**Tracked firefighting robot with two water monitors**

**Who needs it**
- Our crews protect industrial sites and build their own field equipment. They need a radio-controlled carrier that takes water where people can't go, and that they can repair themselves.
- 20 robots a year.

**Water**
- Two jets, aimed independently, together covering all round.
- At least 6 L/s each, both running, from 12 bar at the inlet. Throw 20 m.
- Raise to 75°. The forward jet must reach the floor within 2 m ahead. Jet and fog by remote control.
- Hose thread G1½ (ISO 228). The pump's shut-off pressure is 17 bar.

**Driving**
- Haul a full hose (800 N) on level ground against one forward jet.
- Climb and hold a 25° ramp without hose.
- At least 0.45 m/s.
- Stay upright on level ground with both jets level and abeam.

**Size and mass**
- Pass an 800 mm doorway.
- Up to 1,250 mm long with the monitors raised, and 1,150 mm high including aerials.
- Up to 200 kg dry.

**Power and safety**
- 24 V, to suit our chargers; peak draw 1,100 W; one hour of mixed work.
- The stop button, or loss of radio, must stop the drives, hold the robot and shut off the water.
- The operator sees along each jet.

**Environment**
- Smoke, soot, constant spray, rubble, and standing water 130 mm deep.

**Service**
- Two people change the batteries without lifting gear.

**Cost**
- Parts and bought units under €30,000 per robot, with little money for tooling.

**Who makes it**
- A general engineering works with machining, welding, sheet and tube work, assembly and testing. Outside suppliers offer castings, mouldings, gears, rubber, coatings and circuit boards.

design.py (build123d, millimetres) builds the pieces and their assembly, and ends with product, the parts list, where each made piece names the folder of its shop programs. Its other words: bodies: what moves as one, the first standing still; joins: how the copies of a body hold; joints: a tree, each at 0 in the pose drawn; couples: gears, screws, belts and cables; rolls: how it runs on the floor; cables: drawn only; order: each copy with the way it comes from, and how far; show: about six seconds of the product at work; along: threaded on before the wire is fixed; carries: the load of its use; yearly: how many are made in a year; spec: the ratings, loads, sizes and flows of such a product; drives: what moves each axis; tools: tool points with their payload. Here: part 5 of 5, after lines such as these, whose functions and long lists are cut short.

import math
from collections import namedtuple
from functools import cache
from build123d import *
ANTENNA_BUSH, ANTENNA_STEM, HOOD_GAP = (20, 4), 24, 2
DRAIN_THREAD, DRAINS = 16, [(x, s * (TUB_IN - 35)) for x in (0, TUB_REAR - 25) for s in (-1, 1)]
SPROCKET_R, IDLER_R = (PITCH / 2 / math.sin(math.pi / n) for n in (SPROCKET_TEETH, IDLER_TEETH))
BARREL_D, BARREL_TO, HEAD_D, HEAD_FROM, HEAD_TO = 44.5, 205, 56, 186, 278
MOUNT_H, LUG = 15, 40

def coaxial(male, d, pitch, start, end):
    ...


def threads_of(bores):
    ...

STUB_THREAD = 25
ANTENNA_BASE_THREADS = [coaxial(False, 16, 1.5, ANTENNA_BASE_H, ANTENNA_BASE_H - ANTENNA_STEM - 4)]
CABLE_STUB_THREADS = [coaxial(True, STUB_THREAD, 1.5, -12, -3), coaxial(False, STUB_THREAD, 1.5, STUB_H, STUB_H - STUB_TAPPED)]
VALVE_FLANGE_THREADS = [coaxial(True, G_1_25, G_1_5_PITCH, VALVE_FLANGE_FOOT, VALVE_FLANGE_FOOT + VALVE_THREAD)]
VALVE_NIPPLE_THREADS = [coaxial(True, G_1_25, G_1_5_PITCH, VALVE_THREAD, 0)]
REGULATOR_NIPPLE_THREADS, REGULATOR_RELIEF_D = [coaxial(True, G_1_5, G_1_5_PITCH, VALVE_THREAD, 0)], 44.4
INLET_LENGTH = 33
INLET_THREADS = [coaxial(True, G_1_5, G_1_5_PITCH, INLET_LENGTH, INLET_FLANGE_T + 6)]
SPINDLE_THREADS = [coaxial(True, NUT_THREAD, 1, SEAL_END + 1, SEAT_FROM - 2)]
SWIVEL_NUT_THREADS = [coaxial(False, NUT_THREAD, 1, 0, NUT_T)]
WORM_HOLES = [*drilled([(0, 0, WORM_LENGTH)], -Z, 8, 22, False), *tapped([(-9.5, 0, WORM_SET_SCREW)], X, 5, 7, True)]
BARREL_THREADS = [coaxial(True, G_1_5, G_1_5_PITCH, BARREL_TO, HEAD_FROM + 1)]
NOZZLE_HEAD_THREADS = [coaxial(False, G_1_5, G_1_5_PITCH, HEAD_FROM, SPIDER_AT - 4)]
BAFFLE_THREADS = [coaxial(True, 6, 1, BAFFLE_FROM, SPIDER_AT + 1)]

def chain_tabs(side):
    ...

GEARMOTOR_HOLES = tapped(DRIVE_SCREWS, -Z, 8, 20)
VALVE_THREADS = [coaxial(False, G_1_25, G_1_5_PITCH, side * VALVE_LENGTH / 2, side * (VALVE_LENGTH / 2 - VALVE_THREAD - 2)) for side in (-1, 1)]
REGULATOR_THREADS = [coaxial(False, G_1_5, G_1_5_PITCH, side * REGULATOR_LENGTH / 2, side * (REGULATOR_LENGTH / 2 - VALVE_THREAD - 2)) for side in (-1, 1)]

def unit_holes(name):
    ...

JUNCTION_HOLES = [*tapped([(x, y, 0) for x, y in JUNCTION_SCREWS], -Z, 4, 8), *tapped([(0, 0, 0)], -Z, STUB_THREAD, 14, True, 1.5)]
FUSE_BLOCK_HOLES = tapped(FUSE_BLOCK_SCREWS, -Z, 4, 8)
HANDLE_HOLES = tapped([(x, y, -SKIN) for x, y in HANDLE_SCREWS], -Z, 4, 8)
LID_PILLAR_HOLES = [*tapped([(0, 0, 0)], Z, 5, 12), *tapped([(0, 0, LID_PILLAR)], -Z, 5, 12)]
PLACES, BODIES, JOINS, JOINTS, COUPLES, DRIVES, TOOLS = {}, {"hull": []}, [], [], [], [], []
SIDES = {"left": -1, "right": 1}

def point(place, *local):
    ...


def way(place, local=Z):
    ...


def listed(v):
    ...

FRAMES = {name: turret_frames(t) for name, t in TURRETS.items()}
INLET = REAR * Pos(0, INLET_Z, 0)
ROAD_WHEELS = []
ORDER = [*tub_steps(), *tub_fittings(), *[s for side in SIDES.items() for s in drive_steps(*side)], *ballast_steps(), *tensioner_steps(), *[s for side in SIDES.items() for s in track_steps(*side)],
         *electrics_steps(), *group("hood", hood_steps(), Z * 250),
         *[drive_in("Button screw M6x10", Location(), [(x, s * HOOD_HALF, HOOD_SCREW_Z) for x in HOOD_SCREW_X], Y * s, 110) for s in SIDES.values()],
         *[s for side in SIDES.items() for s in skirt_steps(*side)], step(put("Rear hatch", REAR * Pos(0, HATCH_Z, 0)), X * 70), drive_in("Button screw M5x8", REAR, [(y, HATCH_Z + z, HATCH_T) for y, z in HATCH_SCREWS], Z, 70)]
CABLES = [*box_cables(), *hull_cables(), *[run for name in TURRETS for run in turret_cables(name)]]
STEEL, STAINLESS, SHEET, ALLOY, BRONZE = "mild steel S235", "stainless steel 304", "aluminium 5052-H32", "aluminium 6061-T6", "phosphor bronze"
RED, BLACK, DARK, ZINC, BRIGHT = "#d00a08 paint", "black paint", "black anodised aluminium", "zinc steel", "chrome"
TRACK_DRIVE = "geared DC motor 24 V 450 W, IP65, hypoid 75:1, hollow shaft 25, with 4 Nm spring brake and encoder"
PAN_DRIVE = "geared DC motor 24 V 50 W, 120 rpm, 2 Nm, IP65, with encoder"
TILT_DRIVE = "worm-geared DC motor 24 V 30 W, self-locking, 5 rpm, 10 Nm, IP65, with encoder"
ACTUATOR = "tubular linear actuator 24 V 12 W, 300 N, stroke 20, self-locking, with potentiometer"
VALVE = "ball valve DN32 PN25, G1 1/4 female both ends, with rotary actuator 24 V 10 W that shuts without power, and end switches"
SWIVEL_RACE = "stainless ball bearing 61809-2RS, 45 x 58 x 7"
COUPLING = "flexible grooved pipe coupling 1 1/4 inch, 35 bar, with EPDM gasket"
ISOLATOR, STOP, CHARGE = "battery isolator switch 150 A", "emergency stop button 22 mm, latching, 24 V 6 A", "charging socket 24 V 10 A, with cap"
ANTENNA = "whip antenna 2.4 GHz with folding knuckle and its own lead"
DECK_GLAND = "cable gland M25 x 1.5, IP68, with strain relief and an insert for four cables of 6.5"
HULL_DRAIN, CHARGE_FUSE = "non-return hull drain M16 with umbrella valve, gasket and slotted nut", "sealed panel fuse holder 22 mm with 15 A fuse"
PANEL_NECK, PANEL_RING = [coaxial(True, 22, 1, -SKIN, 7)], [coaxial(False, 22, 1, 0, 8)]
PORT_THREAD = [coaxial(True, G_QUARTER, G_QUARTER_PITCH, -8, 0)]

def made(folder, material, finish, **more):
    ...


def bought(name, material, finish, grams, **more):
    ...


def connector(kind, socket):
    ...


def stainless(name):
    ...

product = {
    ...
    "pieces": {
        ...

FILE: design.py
        "Ballast plate": made("ballast_plate", STEEL, BLACK),
        "Drive doubler": made("drive_doubler", STEEL, BLACK),
        "Cross member": made("cross_member", STEEL, BLACK),
        "Cable bridge": made("cable_bridge", STEEL, BLACK),
        "Box lug": made("box_lug", STEEL, BLACK),
        "Hood post": made("hood_post", STEEL, BLACK),
        "Hood seat": made("hood_seat", STEEL, BLACK),
        "Hood pin": made("hood_pin", STEEL, BLACK),
        "Tow eye": made("tow_eye", STEEL, BLACK),
        "Battery tray": made("battery_tray", STEEL, BLACK),
        "Battery pillar": made("battery_pillar", STEEL, BLACK),
        "Battery bar": made("battery_bar", STEEL, ZINC),
        "Battery pad": made("battery_pad", "foam", "black rubber"),
        "Battery cushion": made("battery_cushion", "foam", "black rubber"),
        "Battery cover": made("battery_cover", SHEET, "aluminium"),
        "Left skirt": made("left_skirt", SHEET, RED),
        "Right skirt": made("right_skirt", SHEET, RED),
        "Skirt bracket": made("skirt_bracket", STEEL, BLACK),
        "Bracket gusset": made("bracket_gusset", STEEL, BLACK),
        "Track guide": made("track_guide", "HDPE", "black plastic"),
        "Track shoe": made("track_shoe", STEEL, ZINC),
        "Track pad": made("track_pad", "rubber NR", "#6f6a5c plastic"),
        "Sprocket plate": made("sprocket_plate", "wear steel 450 HB", BLACK),
        "Idler plate": made("idler_plate", "wear steel 450 HB", BLACK),
        "Drive hub": made("drive_hub", ALLOY, DARK),
        "Idler hub": made("idler_hub", ALLOY, DARK),
        "Shaft washer": made("shaft_washer", STEEL, ZINC),
        "Road wheel": made("road_wheel", "PA6", "black plastic"),
        "Guide wheel": made("guide_wheel", "PA6", "black plastic"),
        "Stub axle": made("stub_axle", "steel C45", ZINC),
        "Idler bar": made("idler_bar", ALLOY, DARK),
        "Drive housing": made("drive_housing", ALLOY, "aluminium"),
        "Drive shaft": made("drive_shaft", STAINLESS, "stainless steel"),
        "Drive spacer": made("drive_spacer", "steel C45", ZINC),
        "Deck": made("deck", SHEET, RED),
        "Hood side": made("hood_side", SHEET, RED),
        "Rear wall": made("rear_wall", SHEET, RED),
        "Turret beam": made("turret_beam", SHEET, RED),
        "Hood rest": made("hood_rest", SHEET, RED),
        "Grab bar": made("grab_bar", ALLOY, RED),
        "Rear hatch": made("rear_hatch", STAINLESS, BRIGHT),
        "Name plate": made("name_plate", "PET", "#e4e4f0 plastic"),
        "Antenna base": made("antenna_base", ALLOY, "#ff4a10 paint", threads=ANTENNA_BASE_THREADS),
        "Cable stub": made("cable_stub", ALLOY, RED, threads=CABLE_STUB_THREADS),
        "Deck flange": made("deck_flange", ALLOY, "aluminium"),
        "Valve flange": made("valve_flange", STAINLESS, BRIGHT, threads=VALVE_FLANGE_THREADS),
        "Valve nipple": made("valve_nipple", STAINLESS, BRIGHT, threads=VALVE_NIPPLE_THREADS),
        "Regulator nipple": made("regulator_nipple", STAINLESS, BRIGHT, threads=REGULATOR_NIPPLE_THREADS),
        "Grooved stub": made("grooved_stub", STAINLESS, BRIGHT),
        "Riser pipe": made("riser_pipe", STAINLESS, BRIGHT),
        "Link pipe": made("link_pipe", STAINLESS, BRIGHT),
        "Main pipe": made("main_pipe", STAINLESS, BRIGHT),
        "Drain boss": made("drain_boss", STAINLESS, BRIGHT),
        "Inlet socket": made("inlet_socket", STAINLESS, BRIGHT),
        "Inlet shim": made("inlet_shim", STAINLESS, "stainless steel"),
        "Relief pipe": made("relief_pipe", STAINLESS, "stainless steel"),
        "Drain pipe": made("drain_pipe", STAINLESS, "stainless steel"),
        "Inlet": made("inlet", STAINLESS, BRIGHT, threads=INLET_THREADS),
        "Pan spindle": made("pan_spindle", STAINLESS, BRIGHT, threads=SPINDLE_THREADS),
        "Tilt spindle": made("tilt_spindle", STAINLESS, BRIGHT, threads=SPINDLE_THREADS),
        "Swivel spacer": made("swivel_spacer", STAINLESS, BRIGHT),
        "Tilt spacer": made("tilt_spacer", STAINLESS, BRIGHT),
        "Race spacer": made("race_spacer", STAINLESS, BRIGHT),
        "Cam spacer": made("cam_spacer", STAINLESS, BRIGHT),
        "Stop cam": made("stop_cam", STAINLESS, BRIGHT),
        "Swivel nut": made("swivel_nut", BRONZE, "bronze", threads=SWIVEL_NUT_THREADS),
        "Pedestal": made("pedestal", STAINLESS, BRIGHT),
        "Gear case": made("gear_case", ALLOY, "aluminium"),
        "Case cover": made("case_cover", ALLOY, "aluminium"),
        "Worm wheel": bought("throated worm wheel module 1.5, 50 teeth, CuSn12, bored 45 and keyed to order", BRONZE, "bronze", 310),
        "Worm": bought("worm shaft module 1.5, one start, case-hardened and ground, ends finished to order", "steel", "steel", 105, threads=threads_of(WORM_HOLES)),
        "Motor adapter": made("motor_adapter", ALLOY, "aluminium"),
        "Tilt housing": made("tilt_housing", STAINLESS, BRIGHT),
        "Motor plate": made("motor_plate", STAINLESS, BRIGHT),
        "Motor spacer": made("motor_spacer", STAINLESS, BRIGHT),
        "Tilt gear": made("tilt_gear", STAINLESS, BRIGHT),
        "Rear tilt gear": made("rear_tilt_gear", STAINLESS, BRIGHT),
        "Tilt pinion": made("tilt_pinion", BRONZE, "bronze"),
        "Encoder cap": made("encoder_cap", "PC", "#d8d8c4 plastic"),
        "Barrel": made("barrel", STAINLESS, BRIGHT, threads=BARREL_THREADS),
        "Nozzle head": made("nozzle_head", ALLOY, "aluminium", threads=NOZZLE_HEAD_THREADS),
        "Pattern sleeve": made("pattern_sleeve", ALLOY, BRIGHT),
        "Spider": made("spider", STAINLESS, BRIGHT),

        "Baffle": made("baffle", STAINLESS, BRIGHT, threads=BAFFLE_THREADS),
        "Nozzle gasket": made("nozzle_gasket", "rubber EPDM", "black rubber"),
        "Actuator post": made("actuator_post", STAINLESS, BRIGHT),
        "Eye spacer": made("eye_spacer", STAINLESS, BRIGHT),
        "Camera arm": made("camera_arm", STAINLESS, BRIGHT),
        "Camera shelf": made("camera_shelf", STAINLESS, BRIGHT),
        "Camera base": made("camera_base", ALLOY, "aluminium"),
        "Camera tube": made("camera_tube", ALLOY, "aluminium"),
        "Camera bezel": made("camera_bezel", ALLOY, "aluminium"),
        "Electronics box": made("electronics_box", SHEET, "aluminium"),
        "Box side": made("box_side", SHEET, "aluminium"),
        "Socket shelf": made("socket_shelf", SHEET, "aluminium"),
        "Box lid": made("box_lid", SHEET, "aluminium"),
        "Lid gasket": made("lid_gasket", "foam", "black rubber"),
        "Inlet doubler": made("inlet_doubler", SHEET, RED),
        "Axis board": made("axis_board", "FR4", "green plastic"),
        "Left chain": bought("roller chain C2050, black zinc plated, 68 pitches with connecting link, A1 tabs with M5 nuts on the right", "steel", "blackened steel", 2250, threads=threads_of(chain_tabs(1))),
        "Right chain": bought("roller chain C2050, black zinc plated, 68 pitches with connecting link, A1 tabs with M5 nuts on the left", "steel", "blackened steel", 2250, threads=threads_of(chain_tabs(-1))),
        "Track gearmotor": bought(TRACK_DRIVE, "steel", "dark grey paint", 6300, threads=threads_of(GEARMOTOR_HOLES)),
        "Gearmotor output": bought(TRACK_DRIVE, "steel", "steel", 600),
        "Shaft seal": bought("double-lip radial shaft seal 30 x 52 x 7 NBR", "rubber NBR", "black rubber", 12),
        "Circlip 25": bought("circlip DIN 471 25 x 1.2", "spring steel", "blackened steel", 2, flexible=True),
        "Key 8x7": bought("parallel key DIN 6885 A 8 x 7 x 50", "steel", "steel", 21),
        "Key 6x6": bought("parallel key DIN 6885 A 6 x 6, cut to 13", "stainless steel", "stainless steel", 3),
        "Key 6x6x18": bought("parallel key DIN 6885 B 6 x 6 x 18", "stainless steel", "stainless steel", 5),
        "Key 4x4": bought("parallel key DIN 6885 A 4 x 4 x 20", "stainless steel", "stainless steel", 2),
        "Bearing 61809 inner": bought(SWIVEL_RACE, "stainless steel", "steel", 16),
        "Bearing 61809 outer": bought(SWIVEL_RACE, "stainless steel", "steel", 24),
        "O-ring 35": bought("ORING 35x2.5", "rubber EPDM", "black rubber", 1),
        "O-ring 38": bought("ORING 38x2.5", "rubber EPDM", "black rubber", 1),
        "O-ring 42": bought("ORING 42x2.5", "rubber EPDM", "black rubber", 1),
        "O-ring 47": bought("ORING 47x2.5", "rubber NBR", "black rubber", 1),
        "O-ring 52": bought("ORING 52x2.5", "rubber EPDM", "black rubber", 1),
        "V-ring": bought("V-ring seal VA-50", "rubber NBR", "black rubber", 4),
        "Guide ring": bought("PTFE guide band 6.3 x 1.5, cut to length", "PTFE", "white plastic", 4, flexible=True),
        "Coupling half": bought(COUPLING, "aluminium", "aluminium", 110),
        "Coupling gasket": bought(COUPLING, "rubber EPDM", "black rubber", 22),
        "Elbow": bought("weld elbow 90 degrees DIN 11852 DN40", STAINLESS, BRIGHT, 140),
        "Tee": bought("weld tee DIN 11852 DN40", STAINLESS, BRIGHT, 230),
        "Strainer": bought("conical pipe strainer DN32, perforated 2 mm", STAINLESS, BRIGHT, 20),
        "Pan gearmotor": bought(PAN_DRIVE, "steel", "#3c423f paint", 850),
        "Pan motor shaft": bought(PAN_DRIVE, "steel", "steel", 20),
        "Tilt gearmotor": bought(TILT_DRIVE, "aluminium", "aluminium", 750),
        "Tilt motor shaft": bought(TILT_DRIVE, "steel", "steel", 25),
        "Pattern actuator": bought(ACTUATOR, "stainless steel", BRIGHT, 480),
        "Actuator rod": bought(ACTUATOR, "stainless steel", BRIGHT, 70),
        "Limit sensor": bought("Hall limit sensor M8 x 1, 5 to 24 V, IP67", "brass", "black plastic", 15, threads=[coaxial(True, 8, 1, 0, 26)]),
        "Home sensor": bought("inductive sensor M8 x 1, range 2 mm, 5 to 24 V, IP67", "brass", "black plastic", 15, threads=[coaxial(True, 8, 1, 0, 26)]),
        "Camera": bought("zoom camera module 24 V 3 W, 40 x 164", "aluminium", "black plastic", 210, threads=[coaxial(True, 12, 1.5, -14, 0)]),
        "Camera window": bought("borosilicate glass disc 44 x 3", "glass", "clear", 10),
        "Valve body": bought(VALVE, "stainless steel", "stainless steel", 1250, threads=VALVE_THREADS),
        "Valve ball": bought(VALVE, "stainless steel", "chrome", 170),
        "Regulator": bought("pressure-reducing valve DN40 PN25 for fire hose, G1 1/2 female both ends, direct-acting, Kv 30, set to 9 bar and sealed", "aluminium", "aluminium", 1400, threads=REGULATOR_THREADS),
        "Relief valve": bought("relief valve G1/4, 18 bar, side outlet for 10 mm tube", "brass", "brass", 90, threads=PORT_THREAD),
        "Pressure transmitter": bought("pressure transmitter G1/4, 25 bar, 5 V", "stainless steel", "stainless steel", 70, threads=PORT_THREAD),
        "Drain valve": bought("ball drip drain valve G1/4, outlet for 10 mm tube", "brass", "brass", 40, threads=PORT_THREAD),
        "Battery": bought("sealed lead battery 12 V 45 Ah", "ABS", "#303234 plastic", 13200),
        "Fuse holder": bought("fuse holder with 100 A bolt-down fuse", "PA6", "black plastic", 80),
        "Track driver": bought("two-channel motor driver 24 V, 2 x 40 A, 80 A peak, with opto-isolated command and enable inputs", "aluminium", "black paint", 450, threads=threads_of(unit_holes("Track driver"))),
        "Contactor": bought("contactor 100 A, coil 24 V 4 W", "PA6", "black plastic", 350, threads=threads_of(unit_holes("Contactor"))),
        "Radio modem": bought("radio modem 2.4 GHz, 24 V 2 W", "aluminium", "#2a4a8a paint", 140, threads=threads_of(unit_holes("Radio modem"))),
        "Video transmitter": bought("two-channel video transmitter 5.8 GHz, 24 V 3 W", "aluminium", "aluminium", 110, threads=threads_of(unit_holes("Video transmitter"))),
        "Fuse block": bought("sealed panel fuse block, two feeds, six blade fuses: 10 A, 3 A and 2 A, two of each", "PA6", "black plastic", 90, threads=threads_of(FUSE_BLOCK_HOLES)),
        "Minus bus": bought("covered bus bar 100 A, one stud and four screws", "PA6", "black plastic", 60, threads=threads_of(unit_holes("Minus bus"))),
        "Inclinometer": bought("two-axis inclinometer with serial output, 24 V 0.5 W", "aluminium", "black paint", 60, threads=threads_of(unit_holes("Inclinometer"))),
        "Rubber mount": bought("anti-vibration mount 16 x 15 with two M5 x 10 studs, one cut to 6", "steel", "black rubber", 10, threads=[coaxial(True, 5, 0.8, -MOUNT_H - 6, -MOUNT_H), coaxial(True, 5, 0.8, 0, 10)]),
        "Lid pillar": bought("hexagon spacer M5 x 80", "aluminium", "aluminium", 11, threads=threads_of(LID_PILLAR_HOLES)),
        "Power socket": connector("Power", True),
        "Power plug": connector("Power", False),
        "Trunk socket": connector("Trunk", True),
        "Trunk plug": connector("Trunk", False),
        "Lead socket": connector("Lead", True),
        "Lead plug": connector("Lead", False),
        "Aerial socket": connector("Aerial", True),
        "Aerial plug": connector("Aerial", False),
        "Video socket": connector("Video", True),
        "Video plug": connector("Video", False),
        "Rear trunk socket": connector("Rear trunk", True),
        "Rear trunk plug": connector("Rear trunk", False),
        "Minus socket": connector("Minus", True),
        "Minus plug": connector("Minus", False),
        "Left drive socket": connector("Left drive", True),
        "Left drive plug": connector("Left drive", False),
        "Right drive socket": connector("Right drive", True),
        "Right drive plug": connector("Right drive", False),
        "Junction box": bought("junction box IP67 with terminals, three keyed sockets and brass inserts", "PA6", "dark grey plastic", 190, threads=threads_of(JUNCTION_HOLES)),
        "Hull drain": bought(HULL_DRAIN, "brass", "brass", 20, threads=[coaxial(True, DRAIN_THREAD, 1.5, 0, 12)]),
        "Drain nut": bought(HULL_DRAIN, "brass", "brass", 16, threads=[coaxial(False, DRAIN_THREAD, 1.5, 0, 8)]),
        "Tray handle": bought("flush tray handle 100 x 32, sealed, rear-mounted, with brass inserts, 500 N", "PA6", "black plastic", 70, threads=threads_of(HANDLE_HOLES)),
        "Isolator": bought(ISOLATOR, "PA6", "black plastic", 170, threads=PANEL_NECK),
        "Isolator knob": bought(ISOLATOR, "PA6", "black plastic", 50, threads=PANEL_RING),
        "Stop switch": bought(STOP, "PA6", "dark grey plastic", 45, threads=PANEL_NECK),
        "Stop button": bought(STOP, "PA6", "red plastic", 25, threads=PANEL_RING),
        "Charging socket": bought(CHARGE, "PA6", "black plastic", 30, threads=PANEL_NECK),
        "Socket cap": bought(CHARGE, "PA6", "black plastic", 8, threads=PANEL_RING),
        "Charging fuse": bought(CHARGE_FUSE, "PA6", "black plastic", 20, threads=PANEL_NECK),
        "Fuse cap": bought(CHARGE_FUSE, "PA6", "black plastic", 8, threads=PANEL_RING),
        "Headlamp": bought("sealed LED headlamp 24 V 5 W, M16 stem", "aluminium", "black paint", 80, threads=[coaxial(True, 16, 1.5, -14, 0)]),
        "Antenna knuckle": bought(ANTENNA, "PA6", "black plastic", 110, threads=[coaxial(True, 16, 1.5, -ANTENNA_STEM, 0)]),
        "Antenna whip": bought(ANTENNA, "PVC", "#b01c30 plastic", 90),
        "Video aerial": bought("flexible rubber stub antenna 5.8 GHz, M8 stem", "brass", "black plastic", 15, threads=[coaxial(True, 8, 1.25, -12, 0)]),
        "Screw M4x10": stainless("ISO4762 M4x10"),
        "Screw M4x16": stainless("ISO4762 M4x16"),
        "Screw M4x20": stainless("ISO4762 M4x20"),
        "Screw M5x8": stainless("ISO4762 M5x8"),
        "Screw M5x10": stainless("ISO4762 M5x10"),
        "Screw M5x12": stainless("ISO4762 M5x12"),
        "Screw M5x20": stainless("ISO4762 M5x20"),
        "Screw M5x25": stainless("ISO4762 M5x25"),
        "Screw M5x35": stainless("ISO4762 M5x35"),
        "Screw M5x40": stainless("ISO4762 M5x40"),
        "Screw M6x12": stainless("ISO4762 M6x12"),
        "Screw M6x16": stainless("ISO4762 M6x16"),
        "Screw M6x20": stainless("ISO4762 M6x20"),
        "Screw M6x40": stainless("ISO4762 M6x40"),
        "Screw M8x30": stainless("ISO4762 M8x30"),
        "Screw M8x90": stainless("ISO4762 M8x90"),
        "Screw M10x25": stainless("ISO4762 M10x25"),
        "Screw M12x110": stainless("ISO4762 M12x110"),
        "Button screw M3x6": stainless("ISO7380 M3x6"),
        "Button screw M3x8": stainless("ISO7380 M3x8"),
        "Button screw M4x8": stainless("ISO7380 M4x8"),
        "Button screw M5x8": stainless("ISO7380 M5x8"),
        "Button screw M5x10": stainless("ISO7380 M5x10"),
        "Button screw M5x16": stainless("ISO7380 M5x16"),
        "Button screw M6x10": stainless("ISO7380 M6x10"),
        "Countersunk screw M4x14": stainless("ISO10642 M4x14"),
        "Set screw M5x6": stainless("ISO4026 M5x6"),
        "Grease plug": stainless("ISO4026 M8x8"),
        "Jack screw": stainless("ISO4017 M8x110"),
        "Tapping screw": {"bought": "TAPPING 4.8x19"},
        "Nut M8": stainless("ISO4032 M8"),
        "Thin nut M16": stainless("ISO4035 M16x1.5"),
        "Lock nut M6": stainless("ISO7040 M6"),
        "Sealing washer M5": {"bought": "NYLON M5"},
        "Washer M12": stainless("ISO7089 M12"),
        "Clinch nut M5": {"bought": "CLINCH M5"},
        "Clinch nut M6": {"bought": "CLINCH M6"},
        "Standoff": {"bought": "STANDOFF M3x10"},
        "Deck gland": bought(DECK_GLAND, "PA6", "red plastic", 16, threads=[coaxial(True, STUB_THREAD, 1.5, -8, 0)]),
        "Gland insert": bought(DECK_GLAND, "rubber EPDM", "black rubber", 3),
        "Dowel 8x12": stainless("ISO2338 8x12"),
        "Dowel 8x20": stainless("ISO2338 8x20"),
        "Magnet": {"bought": "MAGNET 6x3"},
        "Bearing 6005 inner": {"bought": "BEARING 6005"},
        "Bearing 6005 outer": {"bought": "BEARING 6005"},
        "Bearing 6205 inner": {"bought": "BEARING 6205"},
        "Bearing 6205 outer": {"bought": "BEARING 6205"},
        "Bearing 6204 inner": {"bought": "BEARING 6204"},
        "Bearing 6204 outer": {"bought": "BEARING 6204"},
        "Bearing 6000 inner": bought("stainless ball bearing 6000-2RS, 10 x 26 x 8", "stainless steel", "steel", 7),
        "Bearing 6000 outer": bought("stainless ball bearing 6000-2RS, 10 x 26 x 8", "stainless steel", "steel", 12),
        "Bearing 6902 inner": bought("stainless ball bearing 6902-2RS, 15 x 28 x 7", "stainless steel", "steel", 6),
        "Bearing 6902 outer": bought("stainless ball bearing 6902-2RS, 15 x 28 x 7", "stainless steel", "steel", 10),
    },
    "bodies": BODIES,
    "joins": JOINS,
    "joints": JOINTS,
    "couples": COUPLES,
    "drives": DRIVES,
    "tools": TOOLS,
    "rolls": {"along": [-1, 0, 0], "wheels": ROAD_WHEELS},  # they roll on the track's shoes, whose pads stand on the floor
    # Battery rail, 24 V, 100 A: two 12 V 45 Ah batteries in series, fuse, isolator, contactor; 25 mm2 cable. The charging lead, 1.5 mm2, leaves the bridge's socket through the 15 A fuse beside it.
    # Minus: 25 mm2 from the battery to the track driver's stud, 6 mm2 on to the minus bus, and 1.5 mm2 from there to each axis board. No signal lead can carry it: the driver's inputs are opto-isolated, and the link has no ground.
    # Motor rail, 24 V, behind the contactor: the track driver (2 x 40 A, 80 A peak) feeds each 450 W track motor by 2 x 6 mm2; each axis board's bridges have a 10 A fuse.
    # Logic rails, 24 V, from before the contactor, 3 A for each board: its controller, and the modem and stop rail (board 1, 1.8 A) or video transmitter and inclinometer (board 2, 0.3 A). They never reach the deck.
    # Turret rails, 24 V, from before the contactor, 2 A for each board: camera, lamps, and a 5 V converter of their own for the turret's sensors. A burnt lead on deck blows only this fuse, and the robot drives out.
    # All these are blade fuses in the fuse block, just inside the hatch; the boards carry none.
    # Stop rail, 24 V, 1.5 A, from board 1's logic rail through the stop button: it alone feeds the contactor's coil, both spring brakes and the track driver's enable inputs, and both controllers read it.
    # Axis board 1 serves the front turret and the left track, board 2 the rear turret and the right track. On each:
    #   four 2.9 A bridges drive pan motor, tilt motor, pattern actuator and valve by the trunk (0.5 mm2 a core) to the junction box, and from there by their own leads;
    #   encoders, home and limit sensors, potentiometer, end switches and pressure come back to a plug of their own, and reach the controller through 10 k, a filter and a clamp; each axis's sensor plugs into its motor;
    #   in trunk, deck leads and drive cable, motor cores and signal pairs are screened apart, and the screens are earthed at the board; the video has a coaxial core, which goes straight to the transmitter;
    #   the serial port of the radio plug serves the modem on board 1 and the inclinometer on board 2;
    #   a low-side output releases the track's spring brake by the drive cable, which also carries the track's encoder. On board 1 another lights the lamps.
    # The stop button so closes the brakes, blocks the track driver and drops the contactor without the controllers, downhill too; the valves then shut.
    # The controllers hold the track driver back, so that the whole robot draws no more than 1,100 W.
    # After 0.5 s without radio the controllers close the brakes and drop the contactor. Both stay off until the operator resets them. The stop and contactor sockets of board 2 stay empty.
    # The regulator keeps both jets, abeam and fully lowered, to 390 Nm of the 518 that the weight holds on the level. For slopes board 1 sums that moment from pressure, aim and inclination;
    # at nine tenths it halts the pan and shuts one valve. Between 15 and 42 degrees of pan board 2 keeps the rear barrel level or above, clear of the video aerial's rubber tip.
    "cables": CABLES,
    "order": ORDER,
    "show": [
        {"move": {"roll": 400, **{f"{side} track": round(math.degrees(400 / SPROCKET_R)) for side in SIDES}}, "seconds": 1.5},
        {"move": {"front tilt": -76, "front pan": 30, "rear tilt": -35, "rear pan": -45}, "seconds": 1.5},
        {"move": {"front valve": 90, "rear valve": 90, "front pattern": 20, "rear pattern": -20}, "seconds": 0.7},
        {"move": {"front pan": -50, "rear pan": 45, "front tilt": -20, "rear tilt": 10}, "seconds": 2},
        {"move": {"front pan": 0, "rear pan": 0, "front tilt": 0, "rear tilt": 0, "front pattern": 0, "rear pattern": 0, "front valve": 0, "rear valve": 0}, "seconds": 1.3},
    ],
    "carries": [{"on": ["Inlet-1"], "newtons": 800, "way": [1, 0, 0]}],  # the drag of a full hose
    "spec": {
        "grams": 195000,
        "size": [1100, 650, 1020],
        "volts": 24,
        "watts": 1100,  # the peak, which the batteries bear for 35 minutes
        "run_hours": 1,  # at work: driving for a third of the time and spraying for the rest takes 450 W in the mean, which they bear for 1.6 hours
        "mates": [["Inlet-1", "G1 1/2"]],
        "loads": [*[{"on": tool["on"], "newtons": 320, "way": listed(-way(f["barrel"])), "at": tool["at"]} for tool, f in zip(TOOLS, FRAMES.values())],  # a lone jet's reaction, at 8 bar
                  *[{"in": copy, "bar": 12} for copy in ("Barrel-1", "Barrel-2")],
                  {"in": "Main pipe-1", "bar": 18}],  # should the regulator seep, all up to the valves bears a fire pump's shut-off head of 17 bar; the relief holds shut-in water to this
        "flows": [{"of": "water", "bar": 12, "in": listed(point(INLET, 0, 0, INLET_LENGTH - 4)), "out": listed(point(f["barrel"], 22, 0, HEAD_TO + 4)),
                   "open": {f"{name} valve": 90}, "shut": {f"{name} valve": 0}} for name, f in FRAMES.items()],
    },
}
